We sell parts for competition 1:10 radio-controlled touring cars, through a catalogue and to race shops. We need a low-profile brushless steering servo as the top of our range.

1. Volume is about 1,500 a year. It is a premium product: performance and feel come before cost, but it must suit batch production.
2. Stall torque of 2.26 N m (23 kg cm) and speed of 923 degrees per second, both at 8.4 V. It must also run at 6.0 V.
3. Continuous torque of 0.75 N m through a ten-minute race.
4. Travel of 180 degrees, with free play at the output of no more than 0.6 degrees.
5. It must withstand the pull of a steering link at stall: 113 N on a 20 mm horn, in any direction across the shaft.
6. Standard servo mount: it drops into a 42 x 21 mm chassis opening and takes four M4 screws on 49.5 x 10 mm centres.
7. Standard horns: 25-tooth spline, 5.9 mm across, with a central M3 screw.
8. Overall size, with mounting ears, cable exit and output spline but without the lead, no more than 61 x 22 x 35 mm.
9. Mass with lead no more than 55 g.
10. A 60 mm lead with a three-pole receiver plug at 2.54 mm pitch, for supply and pulse signal. The plug is rated at 5 A.
11. It runs on wet, dusty tracks and must keep out splashes and a brief dip in a puddle.
12. Customers' mechanics must be able to change damaged gears with hand tools and no soldering.

Our shop covers moulding, sheet work, printing, electronics assembly, turning, milling and gear cutting. Its finest gear hob is module 0.3 and its smallest reamer 2 mm. Suppliers do casting, forging, heat treatment, grinding and surface finishes, and stock the usual metals, plastics and catalogue parts.

## Design

**What the steering asks of the motor**

Stall at 2.26 N m sizes the teeth and bearings; 923 degrees per second, or 154 rpm, sets the reduction. I choose a bought four-pole motor, 15 mm across and 13 mm long, that turns at 46,500 rpm at 8.4 V. At 46,500 / 154 = 302:1 it would reach the target only without gear drag, so I take 288:1, with 20 teeth on the first wheel instead of 21.

Five greased spur meshes on plain pins should pass about 74 %, an estimate to be tested. Stall then takes 2.26 / 288 / 0.74 = 10.6 mN m at the motor, against a peak of 13.2. The peak still reaches the target at 60 % efficiency. At 0.75 N m the motor gives 3.5 mN m, or 2.0 A at 1.72 mN m/A, against 2.6 A continuous.

**Fitting a tall drive into a low case**

The motor stands upright at one end, with its shaft parallel to the output. Laid along the case, its 15 mm diameter would replace its 13 mm length in the height, and the first mesh would have to turn a corner.

The thick output gear sits beside the motor, from 13.15 to 18.05 mm above the bottom face. Only thin wheels and small pinions pass over the motor. Putting the output gear above the motor's gear floor at 18.1 mm would raise everything over it by 4.95 mm. The total height would grow from 31.5 to about 36.5 mm, over the limit of 35.

**Five meshes, because the output shaft is in the way**

The pairs are 8:20, 8:23, 14:40, 12:41 and 10:41, which give 288:1. Four meshes would have fewer parts. With the last kept at 4.1:1, the other three would need 4.1:1 each too, or 50 teeth on a 12-tooth pinion. At module 0.3 that wheel is 15.6 mm across. The fourth gear's axis is 10.16 mm from the output's, whose hub has a radius of 3.35 mm, so the wheel would run into the shaft. A 10-tooth pinion would just let it pass, but leaves 0.43 mm of wall over its 1.5 mm pin instead of 0.73 mm. With five meshes the 41-tooth wheel, 13.26 mm across, clears the shaft by 0.18 mm.

The first four meshes are module 0.3; the output mesh is module 0.4 and 4.9 mm wide. Its tooth force is 2.26 N m / 8.17 mm = 277 N. With friction in the output mesh, the fourth wheel takes 0.59 N m / 6.32 mm = 93 N on a 2.1 mm face.

The wheels are aluminium 7075-T6. In steel the fourth alone would weigh about 1.2 g more. Its teeth are shifted outward by 0.6 module to thicken their roots. I estimate 490 MPa there at stall against a yield of 503, and 160 at 0.75 N m, about the alloy's long-life fatigue strength. So this wheel is the train's weak link, and unless a full tooth calculation clears it, it must be made of steel.

The pinions are case-hardened 16MnCr5. Each is hobbed over its whole length, then its teeth are turned down at one end to make a spline. The wheel is broached to match and pressed on, so no key or screw has to fit in a 4 mm hub. The motor pinion is brass, pressed on a knurled shaft.

**Pins and output shaft**

Compound gears turn on hardened 100Cr6 pins: 1 mm for the first gear, 1.5 mm for the rest. Each pin has a 2 mm foot, our smallest reamed size, pressed into the middle case up to a collar. The top cover steadies the three larger pins. The main pin carries about 277 + 93 = 370 N at stall; its bending has still to be worked out. Gears float 0.2 mm between collar and cover. Their bores, 1.015 and 1.515 mm, are too small for our reamers; a supplier must be found to grind or hone them after hardening.

The output gear, shaft and spline are one piece of stainless 420 with hardened teeth. Titanium would be lighter, but it galls under sliding teeth unless coated. A ring-shaped hollow under the gear recovers 323 mm³, or 2.5 g.

Two 6 x 12 x 3 mm ball bearings stand 11.05 mm apart between centres. A link pull of 113 N, 4.95 mm above the upper one, puts 164 N on it. The tooth force, 294 N with its radial part, adds up to 114 N, so the sum can reach 278 N. With the link on the other side, the lower bearing sees about 230 N. The static rating is about 290 N, only 12 N more, and each millimetre that the link's ball stands higher adds 10 N. The next smaller size, 6 x 10 x 2.5 mm, is rated at about 220 N and would fall some 56 N short even in short stalls. It would save 0.5 mm of height and 1.4 g. The outer rings slide into their seats, so that the shaft can be pulled out for service. A 2 mm dot of weak thread lock keeps each from creeping round; at an estimated 5 MPa it lets go at about 16 N.

**A case that is also the gearbox and heat path**

Three parts are milled from aluminium 6061-T6 and black anodised. A moulded plastic case would need tooling and would hold in the motor's 2 W of continuous loss. The middle case carries motor, pins, lower bearing and board, so these share one part. Motor and board enter from below, gears from above. Two 1.5 mm grooves, only 0.6 mm deep along the sides, add some cooling surface.

Four M2 x 16 screws pass through bottom cover and middle case into about 4 mm of thread in the top cover. The ears are 1.5 mm thick. A link pull across the case puts about 71 N on each of two mounting screws, which bends the ear's root to 71 x 4.25 / 3.6 = 84 MPa, against a yield of about 276.

**Keeping water out of eight openings**

A 0.6 mm O-ring closes each seam, squeezed to 0.48 mm. The case screws run bare through the cooling grooves, so a small O-ring closes each screw hole at the deck. An O-ring round the shaft is squeezed by 19 %.

**Electronics and lead**

One 0.8 mm four-layer board lies under the motor, whose pins solder straight into it. Three half bridges stand over thermal pads on the bottom cover. A magnet under the output shaft faces an angle sensor on the board. Its aluminium holder keeps it 2.8 mm from the steel shaft, which would short its field.

Three 26 AWG wires leave through a boss. A moulded silicone grommet seals them and takes a tug. At the highest current limit, 7.7 A, winding and bridge turn about 7.7² x 0.55 = 33 W into heat in a stall, or 3.9 A in the lead at 8.4 V. At 6.0 V that would be 5.4 A, and a motor that turns at this limit can draw up to 7.7 A at either voltage. Both are over the plug's rating, so the controller also holds the lead's mean current to 4.8 A. At 6.0 V that leaves 4.8 x 6.0 = 28.8 W in a stall, or 7.2 A and 12.4 mN m at the motor, still above the 10.6 it needs. The price is some acceleration: at half speed and 8.4 V the motor gets at most 5.6 A instead of 7.6.

**Assembly and gear changes**

Press the pins into the middle case. Fit the motor with its pinion from below and screw it from above. Lower in the output shaft, then gears one, two, four and three. Add upper bearing, shaft seal, magnet and top cover. Seat and screw the board, solder the motor, fit the bottom cover and screw the stack together. The plug housing goes on last, and the current limit is set on a test stand.

For service, the four screws free the top cover while board and motor stay put. Gear three lifts out first. The fourth gear and the output gear come out together, because the upper bearing overlaps the fourth wheel. The outer rings get new dots of thread lock as they go back.

**Check against the brief**

- Volume and cost: the processes suit 1,500 a year, except that the pinions' bores still need a supplier; not costed.
- Stall torque: the motor reaches it by calculation, with 60 % efficiency enough, but the strength of fourth wheel and main pin isn't shown yet; to be tested.
- Speed: 46,500 / 288 gives about 970 degrees per second before gear drag, as this is the motor's free speed (8.4 V / 1.72 mN m/A = 4,884 rad/s, or 46,600 rpm). Drag may cost only 5 % of that speed, or 0.42 V / 0.55 ohm = 0.8 A through winding and bridge, which has to be tested; if it costs more, the first wheel must drop to 19 teeth. At 6.0 V expect about 690 before drag.
- Continuous torque: 2.0 A against 2.6 A; case temperature and the fourth wheel's fatigue life to be tested.
- Travel: 180 degrees, met. Only the controller limits it; there is no mechanical stop.
- Free play: about 0.4 degrees estimated; to be tested.
- Link pull: open. The 278 N above and about 230 N below, against a bearing rating of about 290 N, hold only for a link level with the horn. The brief doesn't give the ball's height, which must be settled; more than about 1 mm above that level needs a stronger upper bearing.
- Mount: met; the body is 41 x 20 mm and the holes 4.6 mm on the required centres.
- Horn: met, 25 teeth, 5.9 mm, M3.
- Size: met, 55 x 20 x 31.5 mm.
- Mass: the parts add up to about 51 g, and the lead and solder bring it to about 52 g; to be weighed.
- Lead and plug: 60 mm and three poles, met. At the highest current limit the lead carries 3.9 A against 5 A in a stall at 8.4 V. At 6.0 V it would carry 5.4 A, and up to 7.7 A when the motor turns, but the controller holds it to 4.8 A; to be tested.
- Water and dust: every opening has a seal; to be tested.
- Gear change: met, with no soldering. The four compound gears change singly. A new output gear comes with its bearings and magnet, and neutral must be set again. The motor pinion is pressed on a soldered motor, so we sell it as a spare with its motor, board, grommet and lead already soldered together in a jig shaped like the case, its current limit set on the test stand, and its plug housing loose so that the bottom cover can slide on. It goes in from below as one and neutral is set again; how far the stall torque shifts in another gear train has to be tested.

The aluminium wheels will wear first. Cutting the supply frees the output, as there is no brake.

design.py (build123d, millimetres) builds the pieces and their assembly, and ends with product, the parts list, where each made piece names the folder of its shop programs. Its other words: bodies: what moves as one, the first standing still; joins: how the copies of a body hold; joints: a tree, each at 0 in the pose drawn; couples: gears, screws, belts and cables; cables: drawn only; order: each copy with the way it comes from, and how far; show: about six seconds of the product at work; stands: false if it is held, hung or bolted down; mounted: what a wall, door or bench holds; yearly: how many are made in a year; spec: the ratings, loads, sizes and flows of such a product; drives: what moves each axis; tools: tool points with their payload. Part 1 of 2:

FILE: design.py
"""Low-profile brushless steering servo, 41 x 20 x 23.6 mm, 23 kg cm at 8.4 V.

The servo's own frame: X along the case toward the motor, Y across it, Z along the shafts from the bottom face."""

import math

from build123d import *


# Case
LENGTH, WIDTH, HEIGHT, CORNER_R = 41, 20, 23.6, 1.5
LOWER_SEAM, UPPER_SEAM, SEAM_BREAK = 4, 11.8, 0.15
FIT, LEAD_IN, SMALL_LEAD_IN, EDGE_BREAK = 0.05, 0.3, 0.15, 0.1  # play a side at the spigots, and entry chamfers
CORE_X = (LENGTH - WIDTH) / 2  # centres of the round ends of core, cavities and board
OUTPUT, MOTOR = (-11, 0), (10.6, 0)

# Case screws, M2 x 16, tightened to 0.15 N m on thread lock
SCREW_INSET, SCREW_D, SCREW_L, SCREW_HOLE_D, SCREW_CORE_D = 2.4, 2, 16, 2.2, 1.6
SCREW_HEAD_D, SCREW_HEAD_H, SCREW_KEY = 3.8, 1.2, 1.5
SCREW_X, SCREW_Y = LENGTH / 2 - SCREW_INSET, WIDTH / 2 - SCREW_INSET
SCREWS = [(i * SCREW_X, j * SCREW_Y) for i, j in ((-1, -1), (1, -1), (1, 1), (-1, 1))]
THREAD_TOP, CORE_HOLE_TOP = 17.8, 18.4

# Case seals. One O-ring lies on the step round the deck, under the top cover's skirt; another round the spigot, inside the screws.
CASE_CORD, CASE_SEAL_GAP = 0.6, 0.48  # squeezed by 20 % when the covers seat metal on metal
SKIRT = UPPER_SEAM + CASE_SEAL_GAP
LOWER_GLAND_H = 0.75
SCREW_CORD, SCREW_GLAND_D, SCREW_GLAND_H = 0.5, 3.1, 0.42  # the screws run bare through the grooves, so a ring shuts each hole in the deck

# Board and what it carries
BOARD_Z, BOARD_T, BOARD_R = 2.3, 0.8, 8.2
BOARD_SCREW, BOARD_SCREW_L, BOARD_THREAD_L, BOARD_CORE_L, BOARD_CORE_D = (-16.3, 0), 4, 3.8, 4.5, 1.25  # M1.6
# Three half bridges stand round the lead's duct, over solid floor: the motor's pin, and the way from the low side to the high side.
BRIDGES = [((8.5, -5.2), 180), ((14.3, 0), 90), ((8.5, 5.2), 0)]
SWITCH_OFFSET, SWITCH_W, SWITCH_H = 2.4, 2.05, 0.75  # PowerPAK SC-70 packages, one on each side of the pin
PAD_L, PAD_W, PAD_T, PAD_R = 7.2, 3, 1, 0.5
PHASE_PINS = [pin for pin, _ in BRIDGES]
HALL_PINS = [(16.7, k * 1.4) for k in range(-2, 3)]
PHASE_PIN_D, PHASE_HOLE_D, HALL_PIN_D, HALL_HOLE_D, LEAD_HOLE_D = 0.7, 1, 0.4, 0.7, 1

# Middle case
CORE_R, GROOVE_W, FIN_T = 9.4, 1.5, 1.6
GROOVES = [LOWER_SEAM + FIN_T + k * (FIN_T + GROOVE_W) for k in range(2)]
DECK, RIM_INSET = 12.8, 0.7
TOWER_R, TOWER_TOP, TOWER_FLAT = 8.3, 19, 17.2
BOARD_SEAT, POCKET_R, SPIGOT_R = BOARD_Z + BOARD_T, BOARD_R + FIT, 8.75  # the board lies in a pocket of the spigot
BAY_R, BAY_FROM, BAY_CORNER_R, BAY_TOP = 8, -14.8, 5, 9.2
GEAR_FLOOR = 18.1  # of the recess in the tower's roof

# Bottom cover
NOTCH_DEPTH, NOTCH_R, BOTTOM_CHAMFER = 1.2, 2.2, 0.35
BOSS_FROM, BOSS_TO, BOSS_W, BOSS_H, BOSS_R = 2.3, 11.8, 6.7, 2.2, 0.8
FLOOR, TRAY_R, LEDGE_Z = 0.7, 8.2, BOARD_Z - 0.1
RECESS_R, LOWER_GLAND_R = SPIGOT_R + FIT, SPIGOT_R + CASE_SEAL_GAP
DUCT_FROM, DUCT_TO, DUCT_W, DUCT_DEPTH, DUCT_R = 2.9, 12.6, 5.3, 1.8, 0.8
GROMMET_FROM, GROMMET_X, GROMMET_D, GROMMET_LIP = 7.4, 8.4, 5.9, 0.2
GROMMET_GRIP, GROMMET_BED, GROMMET_SQUEEZE = 0.3, 0.17, 0.35  # its oversize across and along the duct, at the duct's floor and at the board

# Lead: a ribbon of three wires, 26 AWG, 60 mm long
WIRE_D, WIRE_PITCH, WIRE_WEB, WIRE_Z, LEAD_L = 1.4, 1.45, 0.6, -0.75, 60
BEND_X, BEND_R, LEAD_PAD_PITCH = 7.4, 4.4, 1.9
BEND_ANGLE = math.acos(1 - (BOARD_Z - WIRE_Z) / BEND_R)
LEAD_PADS = [(round(BEND_X - BEND_R * math.sin(BEND_ANGLE), 1), k * LEAD_PAD_PITCH) for k in (-1, 0, 1)]
PLUG_L, PLUG_W, PLUG_T, PLUG_PITCH = 14, 7.8, 2.6, 2.54  # three-pole receiver plug, 0.1 inch pitch

# Motor
MOTOR_D, MOTOR_FACE, MOTOR_BORE_D, MOTOR_LEAD_IN = 15, 17.1, 15.2, 0.25
MOTOR_L, PILOT_D, PILOT_H = 13, 4, 0.45
MOTOR_SHAFT_D, MOTOR_SHOULDER_H, MOTOR_TIP_D = 1.5, 0.7, 1  # the shaft steps down to the pinion's seat
MOTOR_PCD, MOTOR_HOLE_ANGLES = 11, (50, 185)  # unevenly spaced, so that it goes in one way only
MOTOR_SCREW_L, MOTOR_THREAD_L, MOTOR_SCREW_SEAT_D, MOTOR_SCREW_SEAT = 3, 3, 3, 17.6
SMALL_SCREW_D, SMALL_SCREW_HOLE_D, SMALL_SCREW_HEAD_D, SMALL_SCREW_HEAD_H = 1.6, 1.8, 2.8, 0.5

# Top cover
EAR_SPAN, EAR_W, EAR_Z, EAR_T, EAR_R, EAR_BREAK, EAR_BLEND = 55, 19.4, 14.7, 1.5, 1.2, 0.2, 0.5
MOUNT_X, MOUNT_Y, MOUNT_D, MOUNT_SLOT = 49.5, 10, 4.6, 3  # standard-size servo mount
OUTPUT_SHOULDER, MOTOR_SHOULDER, CROWN_CORNER, CROWN_Z = 18.9, 21, 2.3, 22
COLLAR_D, COLLAR_TOP, COLLAR_CHAMFER, COLLAR_BORE_D = 14, 25.4, 0.5, 6.2
CHAMBER_R, LOW_ROOF, MID_ROOF, HIGH_ROOF, WHEEL_ROOM = 8.55, 20.55, 20.8, 22.3, 0.2
CHAMBER_X, WAIST_L, WAIST_W, WAIST_R = -OUTPUT[0], 32, 18.2, 4.5  # the chamber widens between the screws
SEAL_CORD, SEAL_SEAT_D, SEAL_SEAT_H = 0.8, 7.3, 1  # the seat squeezes the cord by 19 %

# Bearings, MR126: 6 x 12 x 3
BEARING_BORE, BEARING_D, BEARING_W = 6, 12, 3
JOURNAL_D, BEARING_SEAT_D, END_FLOAT = BEARING_BORE + 0.005, BEARING_D + 0.01, 0.1  # k5 and H7
INNER_RING_D, OUTER_RING_BORE, BALL_D, BALLS = 7.9, 10.1, 1.59, 8
UPPER_BEARING = 20.85
SEAT_TOP = UPPER_BEARING + BEARING_W + END_FLOAT
LOWER_BEARING = DECK - BEARING_W
RELIEF_H, BEARING_ENTRY_D, SHAFT_WAY_FLOOR = 0.15, 13, BAY_TOP - 0.3

# Output gear and shaft
OUTPUT_GEAR_Z, OUTPUT_GEAR_W, HUB_D = 13.15, 4.9, 6.7
SPLINE_D, SPLINE_FROM, SPLINE_TOP, SPLINE_CHAMFER = 5.9, 24.9, 29.3, 0.3  # 25-tooth servo horn spline
SPLINE_TEETH, SPLINE_DEPTH, SPLINE_POINT = 25, 0.3, 0.4
HORN_THREAD_D, HORN_THREAD_L, HORN_CORE_D, HORN_CORE_L, HORN_SINK_D = 3, 5, 2.5, 6, 3.6  # M3 horn screw
TAIL_Z, TAIL_BORE_D, TAIL_BORE_L = 9.9, 4, 9.5
HOLLOW_R, HOLLOW_W, HOLLOW_H = 4.9, 3, 3.5  # a ring-shaped hollow under the gear saves mass
HOLDER_D, HOLDER_Z, STEM_D, STEM_L = 5.5, 5.1, TAIL_BORE_D - 0.05, 2.5
MAGNET_D, MAGNET_H, MAGNET_SEAT_D = 4, 2, 4.1

# Gear train, from the motor on: module, pinion's teeth and shift, wheel's teeth and shift. 288 : 1 in all.
MESHES = [
    (0.3, 8, 0.35, 20, 0.15),
    (0.3, 8, 0.35, 23, -0.45),
    (0.3, 14, 0.2, 40, -0.2),
    (0.3, 12, 0.2, 41, 0.6),  # shifted in favour of the aluminium wheel
    (0.4, 10, 0.4, 41, -0.5),
]
PINIONS = [dict(module=m, teeth=z, shift=x) for m, z, x, _, _ in MESHES]
WHEELS = [dict(module=m, teeth=z, shift=x) for m, _, _, z, x in MESHES]
PRESSURE_ANGLE, BACKLASH, PRESS, PIN_PLAY = 20, 0.01, 0.02, 0.015  # backlash: of each gear
THIRD_PIN_ANGLE, SECOND_PIN_ANGLE = 13, -39
MOTOR_PINION_W, KNURL_ROOT_D, KNURL_RIDGES, KNURL_H = 1.3, MOTOR_TIP_D + 0.012, 12, 0.035

# Gear pins. The smallest reamer is 2 mm, so each pin has a foot of that size, pressed in up to a collar that its gear runs on
PIN_D, FIRST_PIN_D, PIN_TOP, PIN_SEAT_TOP = 1.5, 1, 23.1, 23.2
FOOT_D, PIN_COLLAR_D, PIN_COLLAR_H = 2, 2.4, 0.15
PINS = {
    1: dict(d=FIRST_PIN_D, base=GEAR_FLOOR, foot=0.95, top=20.35),
    2: dict(d=PIN_D, base=GEAR_FLOOR, foot=0.95, top=PIN_TOP),
    4: dict(d=PIN_D, base=DECK, foot=2.5, top=PIN_TOP),
}
PINS[3] = PINS[2]
# The bearing and the main pin locate the top cover; the seats of the two short pins are wider, so that they don't fight them
PIN_SEATS = {2: (PIN_D + 0.05, HIGH_ROOF), 3: (PIN_D + 0.05, HIGH_ROOF), 4: (PIN_D + 0.03, MID_ROOF)}
# Each compound gear: the shoulder that its wheel sits on, the way its pinion points, and its widths from nose to hub.
# Each floats 0.2 between its pin's collar and a roof of the top cover; wheels that overlap are 0.35 apart or more.
GEARS = {
    1: dict(shoulder=19.05, way=1, nose=0.1, wheel=0.6, teeth=1.3, hub=0.1, seat_d=2.7, hub_d=1.8),  # the low roof reaches over its hub
    2: dict(shoulder=20.3, way=1, nose=1.05, wheel=0.9, teeth=1.75, hub=0.15, seat_d=4.1, hub_d=2.2),
    3: dict(shoulder=20.9, way=-1, nose=0.15, wheel=1.15, teeth=2.45, hub=0.1, seat_d=3.5, hub_d=2.6),
    4: dict(shoulder=18.45, way=-1, nose=0.15, wheel=2.1, teeth=5.3, hub=0.1, seat_d=3.9, hub_d=3),
}

ON_BASE = (Align.CENTER, Align.CENTER, Align.MIN)


def polar(origin, distance, angle):
    return (origin[0] + distance * math.cos(math.radians(angle)), origin[1] + distance * math.sin(math.radians(angle)))


def bearing_to(a, b):
    return math.degrees(math.atan2(b[1] - a[1], b[0] - a[0]))


def apex(a, to_a, b, to_b):
    """The point at the given distances from a and b, on the right of the way from a to b."""
    base = math.dist(a, b)
    return polar(a, to_a, bearing_to(a, b) - math.degrees(math.acos((to_a**2 + base**2 - to_b**2) / (2 * to_a * base))))


def involute(angle):
    return math.tan(angle) - angle


def centre_distance(module, teeth_1, shift_1, teeth_2, shift_2):
    """Where two shifted gears mesh with no more play than their teeth are thinned by."""
    pressure = working = math.radians(PRESSURE_ANGLE)
    wanted = involute(pressure) + 2 * math.tan(pressure) * (shift_1 + shift_2) / (teeth_1 + teeth_2)
    for _ in range(8):
        working -= (involute(working) - wanted) / math.tan(working) ** 2
    return module * (teeth_1 + teeth_2) / 2 * math.cos(pressure) / math.cos(working)


CENTRES = [centre_distance(*mesh) for mesh in MESHES]
LOW_SWITCHES = [polar(pin, -SWITCH_OFFSET, way) for pin, way in BRIDGES]
HIGH_SWITCHES = [polar(pin, SWITCH_OFFSET, way) for pin, way in BRIDGES]

# The shafts: 0 is the motor, 1 to 4 the compound gears, 5 the output.
AXES = {0: MOTOR, 5: OUTPUT, 4: polar(OUTPUT, CENTRES[4], 0)}
AXES[3] = polar(AXES[4], CENTRES[3], THIRD_PIN_ANGLE)
AXES[2] = polar(AXES[3], CENTRES[2], SECOND_PIN_ANGLE)
AXES[1] = apex(MOTOR, CENTRES[0], AXES[2], CENTRES[1])
MOTOR_HOLES, MOTOR_SCREWS = ([polar(centre, MOTOR_PCD / 2, angle) for angle in MOTOR_HOLE_ANGLES] for centre in ((0, 0), MOTOR))

# Each gear is turned so that its pinion's teeth stand in the gaps of the next wheel.
PHASES = {5: 0}
for n in (4, 3, 2, 1, 0):
    line = bearing_to(AXES[n + 1], AXES[n])
    PHASES[n] = (line + 180 - (180 - (line - PHASES[n + 1]) * WHEELS[n]["teeth"]) / PINIONS[n]["teeth"]) % 360


def tip_d(gear):
    return gear["module"] * (gear["teeth"] + 2 + 2 * gear["shift"])


def root_d(gear):
    return gear["module"] * (gear["teeth"] - 2.5 + 2 * gear["shift"])


# The round pockets that make up the two upper heights of the gear chamber
MID_ROOMS = [(AXES[4], tip_d(WHEELS[3]) + 3 * WHEEL_ROOM), (OUTPUT, BEARING_ENTRY_D)]
HIGH_ROOMS = [(AXES[3], tip_d(WHEELS[2]) + 4 * WHEEL_ROOM), (AXES[2], tip_d(PINIONS[2]) + 6 * WHEEL_ROOM)]
# Those that make up the recess in the tower's roof; the last clears what the others leave between them
TOWER_ROOMS = [(AXES[1], tip_d(WHEELS[0]) + 2 * WHEEL_ROOM), (AXES[2], 3.4), (AXES[3], 5.4), (AXES[4], tip_d(WHEELS[3]) + 3 * WHEEL_ROOM), ((7.5, -0.8), 6)]


def pinion_length(n):
    return sum(GEARS[n][width] for width in ("nose", "wheel", "teeth", "hub"))


def pinion_bore(n):
    return PINS[n]["d"] + PIN_PLAY


def seat_pilot_d(n):
    """The drilled hole in wheel n that the broach follows: the next stock size over its pinion's root."""
    return math.ceil(root_d(PINIONS[n]) * 10 + 0.1) / 10


def tooth_flank(gear, outside=None, inside=None):
    """Radius and half angle of a tooth at its root, and at the foot, middle and tip of its involute."""
    module, teeth, pressure = gear["module"], gear["teeth"], math.radians(PRESSURE_ANGLE)
    base, tip, root = module * teeth / 2 * math.cos(pressure), (outside or tip_d(gear)) / 2, (inside or root_d(gear)) / 2
    at_base = (math.pi / 2 + 2 * gear["shift"] * math.tan(pressure) - BACKLASH / module) / teeth + involute(pressure)
    half = lambda r: math.degrees(at_base - involute(math.acos(min(base / r, 1))))
    foot = base if base > root + 0.02 else root
    return [(r, half(r)) for r in (root, foot, (foot + tip) / 2, tip)]


def toothed(gear, outside=None, inside=None):
    """The outline of a spur gear with a tooth on +X; outside and inside cut its teeth short."""
    root, foot, middle, tip = tooth_flank(gear, outside, inside)
    pitch = 360 / gear["teeth"]
    with BuildSketch(mode=Mode.PRIVATE) as outline:
        with BuildLine():
            for k in range(gear["teeth"]):
                point = lambda level, side, tooth=k: polar((0, 0), level[0], tooth * pitch + side * level[1])
                for side in (-1, 1):
                    if foot != root:
                        Line(point(root, side), point(foot, side))
                    ThreePointArc(point(foot, side), point(middle, side), point(tip, side))
                ThreePointArc(point(tip, -1), point(tip, 0), point(tip, 1))
                ThreePointArc(point(root, 1), point(root, 0, k + 0.5), point(root, -1, k + 1))
        make_face()
    return outline.sketch


def spline_outline():
    """Corners of the spline's section: V-teeth, whose points the turned diameter cuts off."""
    root, pitch = SPLINE_D / 2 - SPLINE_DEPTH, 360 / SPLINE_TEETH
    return [polar((0, 0), root + (k % 2) * SPLINE_POINT, k * pitch / 2) for k in range(2 * SPLINE_TEETH)]


def level(z):
    return Plane.XY.offset(z)


def rim(part, z):
    """The outer edges of the largest level face at height z."""
    faces = [f for f in part.faces().filter_by(Plane.XY) if abs(f.center().Z - z) < 1e-4]
    return max(faces, key=lambda f: f.area).outer_wire().edges()


def mouth(part, z, diameter):
    """The round edges of that diameter at height z."""
    return [e for e in part.edges().filter_by(GeomType.CIRCLE) if abs(e.center().Z - z) < 1e-4 and abs(2 * e.radius - diameter) < 1e-4]


def make_bottom_cover():
    with BuildPart() as cover:
        with BuildSketch(level(NOTCH_DEPTH)):
            RectangleRounded(LENGTH, WIDTH, CORNER_R)
        extrude(amount=LOWER_SEAM - NOTCH_DEPTH)
        # Bottom face, with a sunk corner for each screw head
        with BuildSketch():
            Rectangle(LENGTH, WIDTH)
            with GridLocations(LENGTH, WIDTH, 2, 2):
                RectangleRounded(2 * (SCREW_INSET + NOTCH_R), 2 * (SCREW_INSET + NOTCH_R), NOTCH_R, mode=Mode.SUBTRACT)
        extrude(amount=NOTCH_DEPTH)
        chamfer(rim(cover, 0), BOTTOM_CHAMFER)
        chamfer(rim(cover, LOWER_SEAM), SEAM_BREAK)
        # Cable boss
        with BuildSketch():
            with Locations(((BOSS_FROM + BOSS_TO) / 2, 0)):
                RectangleRounded(BOSS_TO - BOSS_FROM, BOSS_W, BOSS_R)
        extrude(amount=-BOSS_H)
        chamfer(rim(cover, -BOSS_H), BOTTOM_CHAMFER)
        # Tray, recess for the spigot, and the seal's gland
        with BuildSketch(level(FLOOR)):
            SlotCenterToCenter(2 * CORE_X, 2 * TRAY_R)
        extrude(amount=LOWER_SEAM, mode=Mode.SUBTRACT)
        with BuildSketch(level(LEDGE_Z)):
            SlotCenterToCenter(2 * CORE_X, 2 * RECESS_R)
        extrude(amount=LOWER_SEAM, mode=Mode.SUBTRACT)
        with BuildSketch(level(LOWER_SEAM)):
            SlotCenterToCenter(2 * CORE_X, 2 * LOWER_GLAND_R)
        extrude(amount=-LOWER_GLAND_H, mode=Mode.SUBTRACT)
        chamfer(cover.faces().sort_by(Axis.Z)[-1].inner_wires()[0].edges(), EDGE_BREAK)
        # The lead's duct breaks out through the end of the boss; its round bay locks the grommet
        with BuildSketch(level(-DUCT_DEPTH)):
            with Locations(((DUCT_FROM + DUCT_TO) / 2, 0)):
                RectangleRounded(DUCT_TO - DUCT_FROM, DUCT_W, DUCT_R)
            with Locations((GROMMET_X, 0)):
                Circle(GROMMET_D / 2)
        extrude(amount=DUCT_DEPTH + FLOOR, mode=Mode.SUBTRACT)
        with Locations(*[(x, y, LOWER_SEAM) for x, y in SCREWS]):
            Hole(SCREW_HOLE_D / 2)
    return cover.part


def make_middle_case():
    with BuildPart() as case:
        with BuildSketch(level(LOWER_SEAM)):
            RectangleRounded(LENGTH, WIDTH, CORNER_R)
        extrude(amount=UPPER_SEAM - LOWER_SEAM)
        # Two cooling grooves, cut down to a round-ended core
        with BuildSketch(*[level(z) for z in GROOVES]):
            Rectangle(LENGTH + 2, WIDTH + 2)
            SlotCenterToCenter(2 * CORE_X, 2 * CORE_R, mode=Mode.SUBTRACT)
        extrude(amount=GROOVE_W, mode=Mode.SUBTRACT)
        # The raised deck locates the top cover, the spigot the bottom cover
        with BuildSketch(level(UPPER_SEAM)):
            RectangleRounded(LENGTH - 2 * RIM_INSET, WIDTH - 2 * RIM_INSET, CORNER_R)
        extrude(amount=DECK - UPPER_SEAM)
        with BuildSketch(level(BOARD_Z)):
            SlotCenterToCenter(2 * CORE_X, 2 * SPIGOT_R)
        extrude(amount=LOWER_SEAM - BOARD_Z)
        chamfer(rim(case, BOARD_Z), SMALL_LEAD_IN)
        # Motor tower; the bore breaks through its flat end and leaves a window
        with BuildSketch(level(DECK)):
            with Locations(MOTOR):
                Circle(TOWER_R)
            with Locations((TOWER_FLAT, 0)):
                Rectangle(WIDTH, WIDTH, align=(Align.MIN, Align.CENTER), mode=Mode.SUBTRACT)
        extrude(amount=TOWER_TOP - DECK)
        # Pocket for the board, electronics bay, the board's thread and the motor bore
        with BuildSketch(level(BOARD_Z)):
            SlotCenterToCenter(2 * CORE_X, 2 * POCKET_R)
        extrude(amount=BOARD_T, mode=Mode.SUBTRACT)
        chamfer(case.faces().sort_by(Axis.Z)[0].inner_wires()[0].edges(), EDGE_BREAK)
        with BuildSketch(level(BOARD_SEAT)):
            with Locations((BAY_FROM, 0)):
                RectangleRounded(CORE_X - BAY_FROM, 2 * BAY_R, BAY_CORNER_R, align=(Align.MIN, Align.CENTER))
            with Locations((CORE_X / 2, 0)):
                SlotCenterToCenter(CORE_X, 2 * BAY_R)
        extrude(amount=BAY_TOP - BOARD_SEAT, mode=Mode.SUBTRACT)
        with Locations((*BOARD_SCREW, BOARD_SEAT)):
            Cylinder(SMALL_SCREW_D / 2, BOARD_THREAD_L, align=ON_BASE, mode=Mode.SUBTRACT)
            Cylinder(BOARD_CORE_D / 2, BOARD_CORE_L, align=ON_BASE, mode=Mode.SUBTRACT)
        with Locations((*MOTOR, BAY_TOP)):
            Cylinder(MOTOR_BORE_D / 2, MOTOR_FACE - BAY_TOP, align=ON_BASE, mode=Mode.SUBTRACT)
        chamfer(mouth(case, BAY_TOP, MOTOR_BORE_D), MOTOR_LEAD_IN)
        # Roof of the tower: the gears' recess, motor pilot and screw seats
        with BuildSketch(level(GEAR_FLOOR)):
            for centre, diameter in TOWER_ROOMS:
                with Locations(centre):
                    Circle(diameter / 2)
        extrude(amount=TOWER_TOP - GEAR_FLOOR, mode=Mode.SUBTRACT)
        with Locations((*MOTOR, TOWER_TOP)):
            Hole(PILOT_D / 2, TOWER_TOP - MOTOR_FACE)
        with Locations(*[(x, y, TOWER_TOP) for x, y in MOTOR_SCREWS]):
            CounterBoreHole(SMALL_SCREW_HOLE_D / 2, MOTOR_SCREW_SEAT_D / 2, TOWER_TOP - MOTOR_SCREW_SEAT, TOWER_TOP - MOTOR_FACE)
        # Reamed seats of the four pins, and the lower bearing's seat
        with Locations(*[(*AXES[n], pin["base"]) for n, pin in PINS.items()]):
            Hole(FOOT_D / 2, DECK - BAY_TOP)
        chamfer(mouth(case, DECK, FOOT_D) + mouth(case, GEAR_FLOOR, FOOT_D), EDGE_BREAK / 2)
        with Locations((*OUTPUT, DECK)):
            CounterBoreHole(OUTER_RING_BORE / 2, BEARING_SEAT_D / 2, BEARING_W, DECK - SHAFT_WAY_FLOOR)
        chamfer(mouth(case, DECK, BEARING_SEAT_D), LEAD_IN)
        with Locations(*[(x, y, DECK) for x, y in SCREWS]):
            Hole(SCREW_HOLE_D / 2)
    return case.part


def crown_outline(motor_corner):
    """Plan of the top cover above its shoulders: round about the output, cut off by the end face."""
    end, side = LENGTH / 2, WIDTH / 2
    flat = math.sqrt(side**2 - (end + OUTPUT[0]) ** 2)
    with BuildSketch(mode=Mode.PRIVATE) as plan:
        with BuildLine():
            Polyline((OUTPUT[0], -side), (end, -side), (end, side), (OUTPUT[0], side))
            RadiusArc((-end, flat), (OUTPUT[0], side), side)
            Line((-end, flat), (-end, -flat))
            RadiusArc((OUTPUT[0], -side), (-end, -flat), side)
        make_face()
        corners = plan.vertices().group_by(Axis.X)[-1]
        if motor_corner:
            chamfer(corners, motor_corner)
        else:
            fillet(corners, CORNER_R)
    return plan.sketch


def ear_blends():
    """The fillets on top of the ears, which follow the body round its corners."""
    top = EAR_Z + EAR_T
    with BuildPart(mode=Mode.PRIVATE) as blends:
        with BuildSketch(level(EAR_Z)):
            Rectangle(2 * LENGTH, 2 * WIDTH)
        extrude(amount=EAR_T)
        with BuildSketch(level(top)):
            RectangleRounded(LENGTH, WIDTH, CORNER_R)
        extrude(amount=2 * EAR_BLEND)
        fillet(blends.faces().filter_by(Plane.XY).sort_by(Axis.Z)[1].inner_wires()[0].edges(), EAR_BLEND)
        with Locations((0, 0, top)):
            Box(EAR_SPAN, EAR_W, EAR_BLEND, align=ON_BASE, mode=Mode.INTERSECT)
    return blends.part


def make_top_cover():
    with BuildPart() as cover:
        # Ears, each with two holes that are slotted to its end
        with BuildSketch(level(EAR_Z)):
            RectangleRounded(EAR_SPAN, EAR_W, EAR_R)
            with GridLocations(MOUNT_X, MOUNT_Y, 2, 2):
                Circle(MOUNT_D / 2, mode=Mode.SUBTRACT)
            with GridLocations(EAR_SPAN, MOUNT_Y, 2, 2):
                Rectangle(EAR_SPAN - MOUNT_X, MOUNT_SLOT, mode=Mode.SUBTRACT)
        extrude(amount=EAR_T)
        chamfer(mouth(cover, EAR_Z, MOUNT_D) + mouth(cover, EAR_Z + EAR_T, MOUNT_D), EAR_BREAK)
        # Body, shoulders and chamfered crown
        with BuildSketch(level(SKIRT)):
            RectangleRounded(LENGTH, WIDTH, CORNER_R)
        extrude(amount=OUTPUT_SHOULDER - SKIRT)
        chamfer(rim(cover, SKIRT), EDGE_BREAK)
        add(ear_blends())
        extrude(crown_outline(0).moved(Pos(Z=OUTPUT_SHOULDER)), amount=MOTOR_SHOULDER - OUTPUT_SHOULDER, dir=(0, 0, 1))
        extrude(crown_outline(CROWN_CORNER).moved(Pos(Z=MOTOR_SHOULDER)), amount=CROWN_Z - MOTOR_SHOULDER, dir=(0, 0, 1))
        extrude(cover.faces().sort_by(Axis.Z)[-1], amount=HEIGHT - CROWN_Z, taper=45)
        # Collar over the bearing and the seal
        with Locations((*OUTPUT, HEIGHT)):
            Cylinder(COLLAR_D / 2, COLLAR_TOP - HEIGHT, align=ON_BASE)
        chamfer(rim(cover, COLLAR_TOP), COLLAR_CHAMFER)
        # Rebate for the deck, and the gear chamber in three heights
        with BuildSketch(level(SKIRT)):
            RectangleRounded(LENGTH - 2 * (RIM_INSET - FIT), WIDTH - 2 * (RIM_INSET - FIT), CORNER_R + FIT)
        extrude(amount=DECK - SKIRT, mode=Mode.SUBTRACT)
        chamfer(cover.faces().sort_by(Axis.Z)[0].inner_wires()[0].edges(), EDGE_BREAK)
        with BuildSketch(level(DECK)):
            SlotCenterToCenter(2 * CHAMBER_X, 2 * CHAMBER_R)
            RectangleRounded(WAIST_L, WAIST_W, WAIST_R)
        extrude(amount=LOW_ROOF - DECK, mode=Mode.SUBTRACT)
        for z, rooms in ((MID_ROOF, MID_ROOMS), (HIGH_ROOF, HIGH_ROOMS)):
            with BuildSketch(level(LOW_ROOF)):
                for centre, diameter in rooms:
                    with Locations(centre):
                        Circle(diameter / 2)
            extrude(amount=z - LOW_ROOF, mode=Mode.SUBTRACT)
        # Bearing seat, relief for the inner ring, seal seat and shaft hole
        with Locations((*OUTPUT, MID_ROOF)):
            for diameter, top in ((BEARING_SEAT_D, SEAT_TOP), (OUTER_RING_BORE, SEAT_TOP + RELIEF_H), (SEAL_SEAT_D, SEAT_TOP + SEAL_SEAT_H), (COLLAR_BORE_D, COLLAR_TOP)):
                Cylinder(diameter / 2, top - MID_ROOF, align=ON_BASE, mode=Mode.SUBTRACT)
        chamfer(mouth(cover, MID_ROOF, BEARING_SEAT_D), LEAD_IN)
        chamfer(mouth(cover, SEAT_TOP + RELIEF_H, SEAL_SEAT_D), SMALL_LEAD_IN)
        # Seats of the three long pins, and the M2 threads with the glands of their seals
        for n, (diameter, roof) in PIN_SEATS.items():
            with Locations((*AXES[n], roof)):
                Cylinder(diameter / 2, PIN_SEAT_TOP - roof, align=ON_BASE, mode=Mode.SUBTRACT)
            chamfer([e for e in mouth(cover, roof, diameter) if math.dist(AXES[n], (e.arc_center.X, e.arc_center.Y)) < 0.01], EDGE_BREAK)
        with Locations(*[(x, y, DECK) for x, y in SCREWS]):
            Cylinder(SCREW_GLAND_D / 2, SCREW_GLAND_H, align=ON_BASE, mode=Mode.SUBTRACT)
            Cylinder(SCREW_D / 2, THREAD_TOP - DECK, align=ON_BASE, mode=Mode.SUBTRACT)
            Cylinder(SCREW_CORE_D / 2, CORE_HOLE_TOP - DECK, align=ON_BASE, mode=Mode.SUBTRACT)
    return cover.part


def make_pinion(n):
    """A pinion with its shoulder at z = 0. Below it the teeth are turned down to a spline that the wheel is pressed on."""
    gear = GEARS[n]
    with BuildPart() as pinion:
        extrude(toothed(PINIONS[n]), amount=gear["teeth"], dir=(0, 0, 1))
        extrude(toothed(PINIONS[n], gear["seat_d"]), amount=gear["wheel"], dir=(0, 0, -1))
        # The spline's end is chamfered, to lead it into the wheel
        seat, end = gear["seat_d"] / 2, -gear["wheel"]
        with BuildSketch(Plane.XZ):
            Polygon((seat - 2 * EDGE_BREAK, end - EDGE_BREAK), (seat + EDGE_BREAK, end - EDGE_BREAK), (seat + EDGE_BREAK, end + 2 * EDGE_BREAK), align=None)
        revolve(axis=Axis.Z, mode=Mode.SUBTRACT)
        # A thrust collar at each end keeps the teeth off the case
        with Locations((0, 0, -gear["wheel"] - gear["nose"])):
            Cylinder(gear["hub_d"] / 2, pinion_length(n), align=ON_BASE)
        Hole(pinion_bore(n) / 2)
        chamfer(mouth(pinion, end - gear["nose"], pinion_bore(n)), EDGE_BREAK)
    return pinion.part


def make_wheel(n):
    """A wheel below z = 0, broached to its pinion's spline."""
    gear = GEARS[n]
    with BuildPart() as wheel:
        extrude(toothed(WHEELS[n - 1]), amount=gear["wheel"], dir=(0, 0, -1))
        CounterSinkHole(seat_pilot_d(n) / 2 - EDGE_BREAK, seat_pilot_d(n) / 2 + EDGE_BREAK, gear["wheel"], 90)
        extrude(toothed(PINIONS[n], gear["seat_d"] - PRESS, seat_pilot_d(n)), amount=gear["wheel"], dir=(0, 0, -1), mode=Mode.SUBTRACT)
    return wheel.part


def make_first_pinion():
    return make_pinion(1)


def make_second_pinion():
    return make_pinion(2)


def make_third_pinion():
    return make_pinion(3)


def make_fourth_pinion():
    return make_pinion(4)


def make_first_wheel():
    return make_wheel(1)


def make_second_wheel():
    return make_wheel(2)


def make_third_wheel():
    return make_wheel(3)


def make_fourth_wheel():
    return make_wheel(4)


def make_motor_pinion():
    with BuildPart() as pinion:
        extrude(toothed(PINIONS[0]), amount=MOTOR_PINION_W, dir=(0, 0, 1))
        Hole(MOTOR_TIP_D / 2)
        chamfer(mouth(pinion, 0, MOTOR_TIP_D), EDGE_BREAK)
    return pinion.part


def make_pin(n):
    """The pin of gear n: its foot below z = 0, its collar and journal above."""
    pin = PINS[n]
    length = pin["top"] - pin["base"]
    with BuildPart() as stud:
        with Locations((0, 0, -pin["foot"])):
            Cylinder((FOOT_D + PRESS) / 2, pin["foot"], align=ON_BASE)
        Cylinder(PIN_COLLAR_D / 2, PIN_COLLAR_H, align=ON_BASE)
        Cylinder(pin["d"] / 2, length, align=ON_BASE)
        chamfer(rim(stud, length) + rim(stud, -pin["foot"]), EDGE_BREAK)
    return stud.part


def make_first_pin():
    return make_pin(1)


def make_gear_pin():
    return make_pin(2)


def make_main_pin():
    return make_pin(4)


def make_output_gear():
    """Gear, shaft and spline in one piece; z = 0 is the servo's bottom face."""
    journal, hub, spline = JOURNAL_D / 2, HUB_D / 2, SPLINE_D / 2
    with BuildPart() as shaft:
        # Lower journal, hub, upper journal and the spline's blank
        with BuildSketch(Plane.XZ):
            Polygon((0, TAIL_Z), (journal - LEAD_IN, TAIL_Z), (journal, TAIL_Z + LEAD_IN),
                    (journal, DECK), (hub, DECK), (hub, UPPER_BEARING), (journal, UPPER_BEARING), (journal, SPLINE_FROM - 0.1), (spline, SPLINE_FROM),
                    (spline, SPLINE_TOP - SPLINE_CHAMFER), (spline - SPLINE_CHAMFER, SPLINE_TOP), (0, SPLINE_TOP), align=None)
        revolve(axis=Axis.Z)
        with BuildSketch(level(SPLINE_FROM)):
            Circle(hub)
            Polygon(*spline_outline(), align=None, mode=Mode.SUBTRACT)
        extrude(amount=SPLINE_TOP - SPLINE_FROM, mode=Mode.SUBTRACT)
        extrude(toothed(WHEELS[4]).moved(Pos(Z=OUTPUT_GEAR_Z)), amount=OUTPUT_GEAR_W, dir=(0, 0, 1))
        # M3 thread for the horn screw, with its drill point
        point = HORN_CORE_D / 2 / math.tan(math.radians(59))
        thread, core, sink = HORN_THREAD_D / 2, HORN_CORE_D / 2, HORN_SINK_D / 2
        with BuildSketch(Plane.XZ.shift_origin((0, 0, SPLINE_TOP))):
            Polygon((0, 0), (0, -HORN_CORE_L - point), (core, -HORN_CORE_L), (core, -HORN_THREAD_L), (thread, -HORN_THREAD_L), (thread, thread - sink), (sink, 0), align=None)
        revolve(axis=Axis.Z, mode=Mode.SUBTRACT)
        # Hollow under the gear, and the bore that takes the magnet's holder
        with BuildSketch(level(OUTPUT_GEAR_Z)):
            Circle(HOLLOW_R + HOLLOW_W / 2)
            Circle(HOLLOW_R - HOLLOW_W / 2, mode=Mode.SUBTRACT)
        extrude(amount=HOLLOW_H, mode=Mode.SUBTRACT)
        with Locations((0, 0, TAIL_Z)):
            Cylinder(TAIL_BORE_D / 2, TAIL_BORE_L, align=ON_BASE, mode=Mode.SUBTRACT)
    return shaft.part


def make_magnet_holder():
    """Keeps the magnet clear of the steel shaft, which would short its field. z = 0 is the end that faces the board."""
    length = TAIL_Z - HOLDER_Z
    with BuildPart() as holder:
        Cylinder(HOLDER_D / 2, length, align=ON_BASE)
        Cylinder(STEM_D / 2, length + STEM_L, align=ON_BASE)
        chamfer(rim(holder, length + STEM_L), LEAD_IN)
        Cylinder(MAGNET_SEAT_D / 2, MAGNET_H, align=ON_BASE, mode=Mode.SUBTRACT)
    return holder.part


def make_control_board():
    with BuildPart() as board:
        with BuildSketch():
            SlotCenterToCenter(2 * CORE_X, 2 * BOARD_R)
            for places, diameter in ((PHASE_PINS, PHASE_HOLE_D), (HALL_PINS, HALL_HOLE_D), (LEAD_PADS, LEAD_HOLE_D), ([BOARD_SCREW], SMALL_SCREW_HOLE_D)):
                with Locations(*places):
                    Circle(diameter / 2, mode=Mode.SUBTRACT)
        extrude(amount=BOARD_T)
    return board.part


def make_thermal_pad():
    with BuildPart() as pad:
        with BuildSketch():
            RectangleRounded(PAD_L, PAD_W, PAD_R)
        extrude(amount=PAD_T)
    return pad.part


def make_grommet():
    """A sleeve, shut all round the lead and bonded to it. The duct's sides, its end wall and the board squeeze it; the bay and the end wall take a tug."""
    bottom = -DUCT_DEPTH - GROMMET_BED
    with BuildPart() as grommet:
        with BuildSketch(level(bottom)):
            with Locations(((DUCT_FROM + DUCT_TO) / 2, 0)):
                RectangleRounded(DUCT_TO - DUCT_FROM + GROMMET_GRIP, DUCT_W + GROMMET_GRIP, DUCT_R)
            with Locations((GROMMET_X, 0)):
                Circle((GROMMET_D + GROMMET_GRIP) / 2)
            with Locations((GROMMET_FROM, 0)):
                Rectangle(WIDTH, WIDTH, align=(Align.MAX, Align.CENTER), mode=Mode.SUBTRACT)
        extrude(amount=BOARD_Z + GROMMET_SQUEEZE - bottom)
        # The way through has the ribbon's own section
        with BuildSketch(Plane.YZ):
            with Locations((0, WIRE_Z)):
                Rectangle(2 * WIRE_PITCH, WIRE_WEB)
                with GridLocations(WIRE_PITCH, 0, 3, 1):
                    Circle(WIRE_D / 2)
        extrude(amount=LENGTH, mode=Mode.SUBTRACT)
        # Its lip stands out of the boss, and keeps the wires off the metal's edge
        with Locations((BOSS_TO + GROMMET_LIP, 0, 0)):
            Box(WIDTH, WIDTH, BOSS_H, align=(Align.MIN, Align.CENTER, Align.MAX), mode=Mode.SUBTRACT)
    return grommet.part


# Bought parts


def make_motor():
    """Can, stator and Hall sensors, with the front face at z = 0 and eight solder pins behind."""
    pin_l = MOTOR_FACE - MOTOR_L - BOARD_Z + 0.5
    with BuildPart() as motor:
        with Locations((0, 0, -MOTOR_L)):
            Cylinder(MOTOR_D / 2, MOTOR_L, align=ON_BASE)
        chamfer(motor.edges().filter_by(GeomType.CIRCLE), SMALL_LEAD_IN)
        Cylinder(PILOT_D / 2 - 0.01, PILOT_H, align=ON_BASE)
        with Locations((0, 0, 1 - MOTOR_L)):
            Cylinder(MOTOR_SHAFT_D / 2 + 0.02, MOTOR_L, align=ON_BASE, mode=Mode.SUBTRACT)
        with Locations((0, 0, -MOTOR_L / 2)):
            Cylinder(3.5, MOTOR_L - 4.4, mode=Mode.SUBTRACT)
        with Locations(*MOTOR_HOLES):
            Hole(SMALL_SCREW_D / 2, MOTOR_THREAD_L)
        for places, diameter in ((PHASE_PINS, PHASE_PIN_D), (HALL_PINS, HALL_PIN_D)):
            with Locations(*[(x - MOTOR[0], y - MOTOR[1], -MOTOR_L - pin_l) for x, y in places]):
                Cylinder(diameter / 2, pin_l, align=ON_BASE)
    return motor.part


def make_motor_rotor():
    """Four-pole magnet, and the shaft with its shoulder and its knurled, chamfered end."""
    with BuildPart() as rotor:
        with Locations((0, 0, 1.05 - MOTOR_L)):
            Cylinder(MOTOR_SHAFT_D / 2, MOTOR_L - 1.05 + MOTOR_SHOULDER_H, align=ON_BASE)
        with Locations((0, 0, -MOTOR_L / 2)):
            Cylinder(3.3, MOTOR_L - 4.5)
        with Locations((0, 0, MOTOR_SHOULDER_H)):
            Cylinder(KNURL_ROOT_D / 2, MOTOR_PINION_W, align=ON_BASE)
        chamfer(rim(rotor, MOTOR_SHOULDER_H + MOTOR_PINION_W), EDGE_BREAK)
        with BuildSketch(level(MOTOR_SHOULDER_H)):
            with PolarLocations(KNURL_ROOT_D / 2, KNURL_RIDGES):
                RegularPolygon(KNURL_H, 4)
        extrude(amount=MOTOR_PINION_W - 2 * EDGE_BREAK)
    return rotor.part


def make_case_screw():
    with BuildPart() as screw:
        Cylinder(SCREW_HEAD_D / 2, SCREW_HEAD_H, align=ON_BASE)
        fillet(rim(screw, SCREW_HEAD_H), 0.7)
        with Locations((0, 0, -SCREW_L)):
            Cylinder(SCREW_D / 2, SCREW_L, align=ON_BASE)
        chamfer(rim(screw, -SCREW_L), 0.2)
        with BuildSketch(level(SCREW_HEAD_H)):
            RegularPolygon(SCREW_KEY / 2, 6, major_radius=False)
        extrude(amount=-0.9, mode=Mode.SUBTRACT)
    return screw.part


def make_small_screw(length):
    with BuildPart() as screw:
        Cylinder(SMALL_SCREW_HEAD_D / 2, SMALL_SCREW_HEAD_H, align=ON_BASE)
        fillet(rim(screw, SMALL_SCREW_HEAD_H), 0.25)
        with Locations((0, 0, -length)):
            Cylinder(SMALL_SCREW_D / 2, length, align=ON_BASE)
        with BuildSketch(level(SMALL_SCREW_HEAD_H)):
            Rectangle(1.5, 0.4)
            Rectangle(0.4, 1.5)
        extrude(amount=-0.4, mode=Mode.SUBTRACT)
    return screw.part


def make_outer_ring():
    """The outer ring; balls and cage are drawn as one with it"""
    track = (INNER_RING_D + OUTER_RING_BORE) / 4
    with BuildPart() as ring:
        Cylinder(BEARING_D / 2, BEARING_W, align=ON_BASE)
        chamfer(ring.edges().filter_by(GeomType.CIRCLE), 0.1)
        Hole(OUTER_RING_BORE / 2)
        with Locations((0, 0, BEARING_W / 2)):
            with PolarLocations(track, BALLS, 18):
                Sphere(BALL_D / 2, rotation=(0, 0, 90))
        with BuildSketch(level(BEARING_W / 2)):
            Circle(track + 0.2)
            Circle(track - 0.2, mode=Mode.SUBTRACT)
        extrude(amount=0.2, both=True)
    return ring.part


def make_inner_ring():
    with BuildPart() as ring:
        Cylinder(INNER_RING_D / 2, BEARING_W, align=ON_BASE)
        Hole(BEARING_BORE / 2)
        with Locations((0, 0, BEARING_W / 2)):
            Torus((INNER_RING_D + OUTER_RING_BORE) / 4, BALL_D / 2 + 0.01, mode=Mode.SUBTRACT)
    return ring.part


def make_o_ring(bore, cord):
    with BuildPart() as seal:
        Torus((bore + cord) / 2, cord / 2)
    return seal.part


def make_case_seal(length, width, radius):
    """An O-ring, stretched round a wall of that outline."""
    with BuildPart() as seal:
        with BuildSketch(mode=Mode.PRIVATE) as plan:
            if 2 * radius < width:
                RectangleRounded(length + CASE_CORD, width + CASE_CORD, radius + CASE_CORD / 2)
            else:
                SlotOverall(length + CASE_CORD, width + CASE_CORD)
        path = plan.wire()
        with BuildSketch(Plane(path @ 0, x_dir=(0, 0, 1), z_dir=path % 0)):
            Circle(CASE_CORD / 2)
        sweep(path=path)
    return seal.part


def make_magnet():
    with BuildPart() as magnet:
        Cylinder(MAGNET_D / 2, MAGNET_H, align=ON_BASE)
        chamfer(magnet.edges().filter_by(GeomType.CIRCLE), 0.2)
    return magnet.part


def make_switch():
    with BuildPart() as package:
        Box(SWITCH_W, SWITCH_W, SWITCH_H, align=ON_BASE)
    return package.part


def make_plug():
    """The plug along +X, with its three sockets at the far end."""
    with BuildPart() as plug:
        Box(PLUG_L, PLUG_W, PLUG_T, align=(Align.MIN, Align.CENTER, Align.CENTER))
        chamfer(plug.edges().filter_by(Axis.X).group_by(Axis.Z)[-1], 0.7)  # keys the plug
        with BuildSketch(Plane.YZ.offset(PLUG_L)):
            with GridLocations(PLUG_PITCH, 0, 3, 1):
                Rectangle(0.9, 0.9)
        extrude(amount=-6, mode=Mode.SUBTRACT)
        with Locations(*[(PLUG_L / 2, k * PLUG_PITCH, -PLUG_T / 2) for k in (-1, 0, 1)]):
            Box(3, 1.4, 0.8, mode=Mode.SUBTRACT)  # windows for the contacts' barbs
    return plug.part


# The servo's frame in the room
POSE = Pos(0, 0, WIDTH / 2) * Rot(-90, 0, 0)
SHAFTS = [0, 1, 0]
PLUG_AT = (BOSS_TO + LEAD_L, (WIDTH - PLUG_W) / 2, WIRE_Z)


def put(xy, z, turn=0, way=1):
    return POSE * Pos(*xy, z) * Rot(0, 0, turn) * Rot(0 if way > 0 else 180, 0, 0)


def gear_place(n):
    return put(AXES[n], GEARS[n]["shoulder"], PHASES[n], GEARS[n]["way"])


def spot(x, y, z):
    return [x, z, WIDTH / 2 - y]


def wire(k):
    """Wire k (-1, 0, 1), from its pad through the boss and along the bottom to the plug."""
    y, fall, fan = k * WIRE_PITCH, lambda slope: [1, 0, -slope], k * (LEAD_PAD_PITCH - WIRE_PITCH) / BEND_ANGLE**2
    bend = lambda a: ["frame", spot(BEND_X - BEND_R * math.sin(a), y + fan * a**2, WIRE_Z + BEND_R * (1 - math.cos(a))), [math.cos(a), -math.sin(a), 2 * fan * a / BEND_R]]
    sag = [(BOSS_TO + 1, 0, 0), (20, 0.9, 0.18), (30, 2.4, 0.09), (38, 2.9, 0.07), (PLUG_AT[0] - 9, PLUG_AT[1], 0)]
    return {"d": WIRE_D, "finish": "black plastic", "through": [
        bend(BEND_ANGLE), bend(BEND_ANGLE / 2), bend(0),
        *[["frame", spot(x, y + drop, WIRE_Z), fall(slope)] for x, drop, slope in sag],
        ["frame", spot(PLUG_AT[0], PLUG_AT[1] + k * PLUG_PITCH, WIRE_Z), fall(0)]]}

if __name__ == "__main__":
    case_screw, motor_screw, gear_pin = make_case_screw(), make_small_screw(MOTOR_SCREW_L), make_gear_pin()
    screw_seal, thermal_pad = make_o_ring(SCREW_D, SCREW_CORD), make_thermal_pad()
    outer_ring, inner_ring, switch = make_outer_ring(), make_inner_ring(), make_switch()
    assembly = Compound(children=[
        POSE * make_middle_case(),  # Middle case-1
        POSE * make_top_cover(),  # Top cover-1
        POSE * make_bottom_cover(),  # Bottom cover-1
        *[put(xy, NOTCH_DEPTH, way=-1) * case_screw for xy in SCREWS],  # Case screw
        put((0, 0), (UPPER_SEAM + SKIRT) / 2) * make_case_seal(LENGTH - 2 * RIM_INSET, WIDTH - 2 * RIM_INSET, CORNER_R),  # Upper case seal-1
        put((0, 0), LOWER_SEAM - CASE_CORD / 2) * make_case_seal(2 * (CORE_X + SPIGOT_R), 2 * SPIGOT_R, SPIGOT_R),  # Lower case seal-1
        *[put(xy, DECK + SCREW_GLAND_H / 2) * screw_seal for xy in SCREWS],  # Screw seal
        put(MOTOR, MOTOR_FACE) * make_motor(),  # Motor-1
        put(MOTOR, MOTOR_FACE) * make_motor_rotor(),  # Motor rotor-1
        *[put(xy, MOTOR_SCREW_SEAT) * motor_screw for xy in MOTOR_SCREWS],  # Motor screw
        put(MOTOR, MOTOR_FACE + MOTOR_SHOULDER_H, PHASES[0]) * make_motor_pinion(),  # Motor pinion-1
        put(AXES[1], GEAR_FLOOR) * make_first_pin(),  # First pin-1
        *[put(AXES[n], GEAR_FLOOR) * gear_pin for n in (2, 3)],  # Gear pin
        put(AXES[4], DECK) * make_main_pin(),  # Main pin-1
        gear_place(1) * make_first_pinion(),  # First pinion-1
        gear_place(1) * make_first_wheel(),  # First wheel-1
        gear_place(2) * make_second_pinion(),  # Second pinion-1
        gear_place(2) * make_second_wheel(),  # Second wheel-1
        gear_place(3) * make_third_pinion(),  # Third pinion-1
        gear_place(3) * make_third_wheel(),  # Third wheel-1
        gear_place(4) * make_fourth_pinion(),  # Fourth pinion-1
        gear_place(4) * make_fourth_wheel(),  # Fourth wheel-1
        put(OUTPUT, 0) * make_output_gear(),  # Output gear-1
        *[put(OUTPUT, z) * outer_ring for z in (LOWER_BEARING, UPPER_BEARING)],  # Bearing outer ring
        *[put(OUTPUT, z) * inner_ring for z in (LOWER_BEARING, UPPER_BEARING)],  # Bearing inner ring
        put(OUTPUT, UPPER_BEARING + BEARING_W + SEAL_SEAT_H / 2) * make_o_ring(BEARING_BORE, SEAL_CORD),  # Shaft seal-1
        put(OUTPUT, HOLDER_Z) * make_magnet_holder(),  # Magnet holder-1
        put(OUTPUT, HOLDER_Z) * make_magnet(),  # Sensor magnet-1
        put((0, 0), BOARD_Z) * make_control_board(),  # Control board-1
        put(BOARD_SCREW, BOARD_Z, way=-1) * make_small_screw(BOARD_SCREW_L),  # Board screw-1
        *[put(xy, BOARD_Z, way=-1) * switch for xy in HIGH_SWITCHES],  # High-side transistor
        *[put(xy, BOARD_Z, way=-1) * switch for xy in LOW_SWITCHES],  # Low-side transistor
        *[put(pin, FLOOR, way) * thermal_pad for pin, way in BRIDGES],  # Thermal pad
        POSE * make_grommet(),  # Grommet-1
        put(PLUG_AT[:2], PLUG_AT[2]) * make_plug(),  # Plug-1
    ])

ORDINALS = {1: "First", 2: "Second", 3: "Third", 4: "Fourth"}
GEAR_JOINTS = {0: "rotor", **{n: f"{name.lower()} gear" for n, name in ORDINALS.items()}, 5: "output"}
PINION_COPIES = {0: "Motor pinion-1", **{n: f"{name} pinion-1" for n, name in ORDINALS.items()}}
WHEEL_COPIES = {5: "Output gear-1", **{n: f"{name} wheel-1" for n, name in ORDINALS.items()}}
TRANSISTORS = [f"{side}-side transistor-{k}" for side in ("High", "Low") for k in (1, 2, 3)]
PADS = [f"Thermal pad-{k}" for k in (1, 2, 3)]
CASE = {"material": "aluminium 6061-T6", "finish": "black anodised"}
MOTOR_UNIT = "brushless servo motor 1513, 4 poles, Hall sensors, 8.4 V, 46500 rpm, 1.72 mN m/A, 0.5 ohm, 2.6 A continuous, 13.2 mN m peak for 2 s, knurled shaft"
BEARING_UNIT = "ball bearing MR126, 6 x 12 x 3"
BEARING_STEEL = {"material": "bearing steel 100Cr6", "finish": "steel"}
SMALL_SCREW = {"finish": "blackened steel", "material": "steel", "grams": 0.07}
CASE_SEAL = {"material": "rubber NBR", "finish": "black rubber", "grams": 0.04}
ABOVE, BELOW = [0, 1, 0], [0, -1, 0]


def male_thread(diameter, pitch, length):
    return [{"male": True, "d": diameter, "pitch": pitch, "from": [0, 0, 0], "to": [0, 0, -length]}]


def female_threads(places, diameter, pitch, start, end):
    return [{"male": False, "d": diameter, "pitch": pitch, "from": [x, y, start], "to": [x, y, end]} for x, y in places]


def step(copies, side, travel):
    return {"put": copies, "from": side, "travel": travel}


def compound_gear(n):
    return {"group": GEAR_JOINTS[n], "steps": [{"put": [PINION_COPIES[n]]}, step([WHEEL_COPIES[n]], BELOW if GEARS[n]["way"] > 0 else ABOVE, 4)]}


product = {
    "name": "Low-profile brushless steering servo",
    "yearly": 1500,
    "pieces": {
        "Middle case": {"folder": "middle_case", **CASE, "threads": female_threads([BOARD_SCREW], SMALL_SCREW_D, 0.35, BOARD_SEAT, BOARD_SEAT + BOARD_THREAD_L)},
        "Top cover": {"folder": "top_cover", **CASE, "threads": female_threads(SCREWS, SCREW_D, 0.4, DECK, THREAD_TOP)},
        "Bottom cover": {"folder": "bottom_cover", **CASE},
        "Output gear": {"folder": "output_gear", "material": "stainless steel 420", "finish": "stainless steel"},
        "Magnet holder": {"folder": "magnet_holder", "material": "aluminium 6061-T6", "finish": "aluminium"},
        "Motor pinion": {"folder": "motor_pinion", "material": "brass C360", "finish": "brass"},
        **{f"{name} pinion": {"folder": f"{name.lower()}_pinion", "material": "case-hardening steel 16MnCr5", "finish": "steel"} for name in ORDINALS.values()},
        **{f"{name} wheel": {"folder": f"{name.lower()}_wheel", "material": "aluminium 7075-T6", "finish": "aluminium"} for name in ORDINALS.values()},
        **{f"{name} pin": {"folder": f"{name.lower()}_pin", **BEARING_STEEL} for name in ("First", "Gear", "Main")},
        "Control board": {"folder": "control_board", "material": "FR4", "finish": "green"},
        "Thermal pad": {"folder": "thermal_pad", "material": "silicone", "finish": "grey rubber"},
        "Grommet": {"folder": "grommet", "material": "silicone", "finish": "black rubber"},
        "Motor": {"bought": MOTOR_UNIT, "finish": "nickel", "material": "steel", "grams": 10.5,
                  "threads": female_threads(MOTOR_HOLES, SMALL_SCREW_D, 0.35, 0, -MOTOR_THREAD_L)},
        "Motor rotor": {"bought": MOTOR_UNIT, "finish": "steel", "material": "steel", "grams": 2.3},
        "Case screw": {"bought": "button head hex socket screw M2x16, class 10.9", "finish": "blackened steel", "material": "steel", "grams": 0.42,
                       "threads": male_thread(SCREW_D, 0.4, SCREW_L)},
        "Motor screw": {"bought": "precision pan head screw M1.6x3, JCIS 10-70 type 2, with thread lock", **SMALL_SCREW, "threads": male_thread(SMALL_SCREW_D, 0.35, MOTOR_SCREW_L)},
        "Board screw": {"bought": "precision pan head screw M1.6x4, JCIS 10-70 type 2, with thread lock", **SMALL_SCREW, "threads": male_thread(SMALL_SCREW_D, 0.35, BOARD_SCREW_L)},
        "Bearing outer ring": {"bought": BEARING_UNIT, **BEARING_STEEL, "grams": 0.83},
        "Bearing inner ring": {"bought": BEARING_UNIT, **BEARING_STEEL, "grams": 0.44},
        "Shaft seal": {"bought": "ORING 6x0.8", "material": "rubber NBR"},
        "Upper case seal": {"bought": "O-ring 35 x 0.6, NBR 70", **CASE_SEAL},
        "Lower case seal": {"bought": "O-ring 30 x 0.6, NBR 70", **CASE_SEAL},
        "Screw seal": {"bought": "ORING 2x0.5", "material": "rubber NBR"},
        "Sensor magnet": {"bought": "NdFeB disc magnet 4 x 2, magnetised across its diameter", "finish": "nickel", "material": "NdFeB", "grams": 0.19},
        "High-side transistor": {"bought": "SiA483DJ P-channel MOSFET, 30 V 12 A, 21 milliohm, 20 V gate", "finish": "black plastic", "material": "epoxy", "grams": 0.01},
        "Low-side transistor": {"bought": "SiA462DJ N-channel MOSFET, 30 V 12 A, 18 milliohm, 20 V gate", "finish": "black plastic", "material": "epoxy", "grams": 0.01},
        "Plug": {"bought": "three-pole servo plug for supply and signal, 2.54 mm pitch, 8.4 V DC 5 A", "finish": "black plastic", "material": "PA6", "grams": 0.5},
    },
    "bodies": {
        "frame": ["Middle case-1"],
        "output": ["Output gear-1", "Bearing inner ring-1", "Bearing inner ring-2", "Magnet holder-1", "Sensor magnet-1"],
        **{GEAR_JOINTS[n]: [PINION_COPIES[n], WHEEL_COPIES[n]] for n in ORDINALS},
        "rotor": ["Motor rotor-1", "Motor pinion-1"],
    },
    "joins": [
        *[[WHEEL_COPIES[n], PINION_COPIES[n], "press"] for n in ORDINALS],
        ["Motor pinion-1", "Motor rotor-1", "press"],
        *[[pin, "Middle case-1", "press"] for pin in ("First pin-1", "Gear pin-1", "Gear pin-2", "Main pin-1")],
        *[[f"Bearing inner ring-{k}", "Output gear-1", "press"] for k in (1, 2)],
        # The outer rings slide into their seats; a dot of weak thread lock keeps each from turning, and gives way to a pull.
        ["Bearing outer ring-1", "Middle case-1", "glue"],
        ["Bearing outer ring-2", "Top cover-1", "glue"],
        ["Magnet holder-1", "Output gear-1", "glue"],
        ["Sensor magnet-1", "Magnet holder-1", "glue"],
        *[[copy, "Control board-1", "solder"] for copy in TRANSISTORS],
        ["Motor-1", "Control board-1", "solder"],
        ["Grommet-1", "Control board-1", "glue"],  # silicone adhesive, which also seals it to the lead
        ["Grommet-1", "Bottom cover-1", "press"],
        *[[pad, "Bottom cover-1", "glue"] for pad in PADS],  # self-adhesive
    ],
    "joints": [
        {"name": "output", "type": "hinge", "on": "frame", "moves": "output", "at": spot(*OUTPUT, OUTPUT_GEAR_Z), "axis": SHAFTS, "range": [-90, 90]},
        *[{"name": GEAR_JOINTS[n], "type": "hinge", "on": "frame", "moves": GEAR_JOINTS[n], "at": spot(*AXES[n], GEARS[n]["shoulder"]), "axis": SHAFTS} for n in (4, 3, 2, 1)],
        {"name": "rotor", "type": "hinge", "on": "frame", "moves": "rotor", "at": spot(*MOTOR, MOTOR_FACE), "axis": SHAFTS},
    ],
    "couples": [{"follows": GEAR_JOINTS[n], "drive": GEAR_JOINTS[n + 1], "ratio": -WHEELS[n]["teeth"] / PINIONS[n]["teeth"], "between": [PINION_COPIES[n], WHEEL_COPIES[n + 1]]}
                for n in (4, 3, 2, 1, 0)],
    # The greased meshes and plain pins pass 74 %: 2.26 N m takes 10.6 mN m, or 6.2 A. The motor's 13.2 mN m, at 7.7 A, still give it at 60 %.
    # Each servo's current limit is set on the test stand so that it stalls at 2.26 N m. Speed: 46500 rpm / 288, less 5 % for drag.
    # The continuous torque is an estimate, a third of the peak: 2 A, at which the motor loses 2 W.
    "drives": [{"joint": "output", "by": ["Motor-1", "Motor rotor-1"], "rated": 0.75, "peak": 2.26, "speed": 923, "brake": False}],
    "tools": [{"on": "Output gear-1", "at": spot(*OUTPUT, SPLINE_TOP), "payload_kg": 0.02}],  # a servo saver and its link, an estimate
    # Rails: VBAT, 6.0 to 8.4 V from the receiver by the lead, clamped by D1; VM, the same behind shunt R1; +3V3 from regulator U3, 40 mA.
    # Lead: signal, plus and minus to J1. Motor phases: three half bridges, Q1 to Q6, with gate drivers U4 to U6, by the motor's pins in J2.
    # Current: amplifier U7 reads the shunt, and the controller's comparator opens all six transistors in any cycle that reaches the limit.
    # The controller also averages the shunt's current, and shortens the pulses to hold the lead to 4.8 A.
    # Heat: the controller backs off by the current's square over time, and as RT1 warms, between the motor's back and a transistor.
    # Hall sensors: +3V3 and three inputs of controller U1, by the motor's pins in J3.
    # Output angle: sensor U2 under the magnet, on the board. No brake and no stop button: cutting the supply frees the output.
    "cables": [wire(k) for k in (-1, 0, 1)],
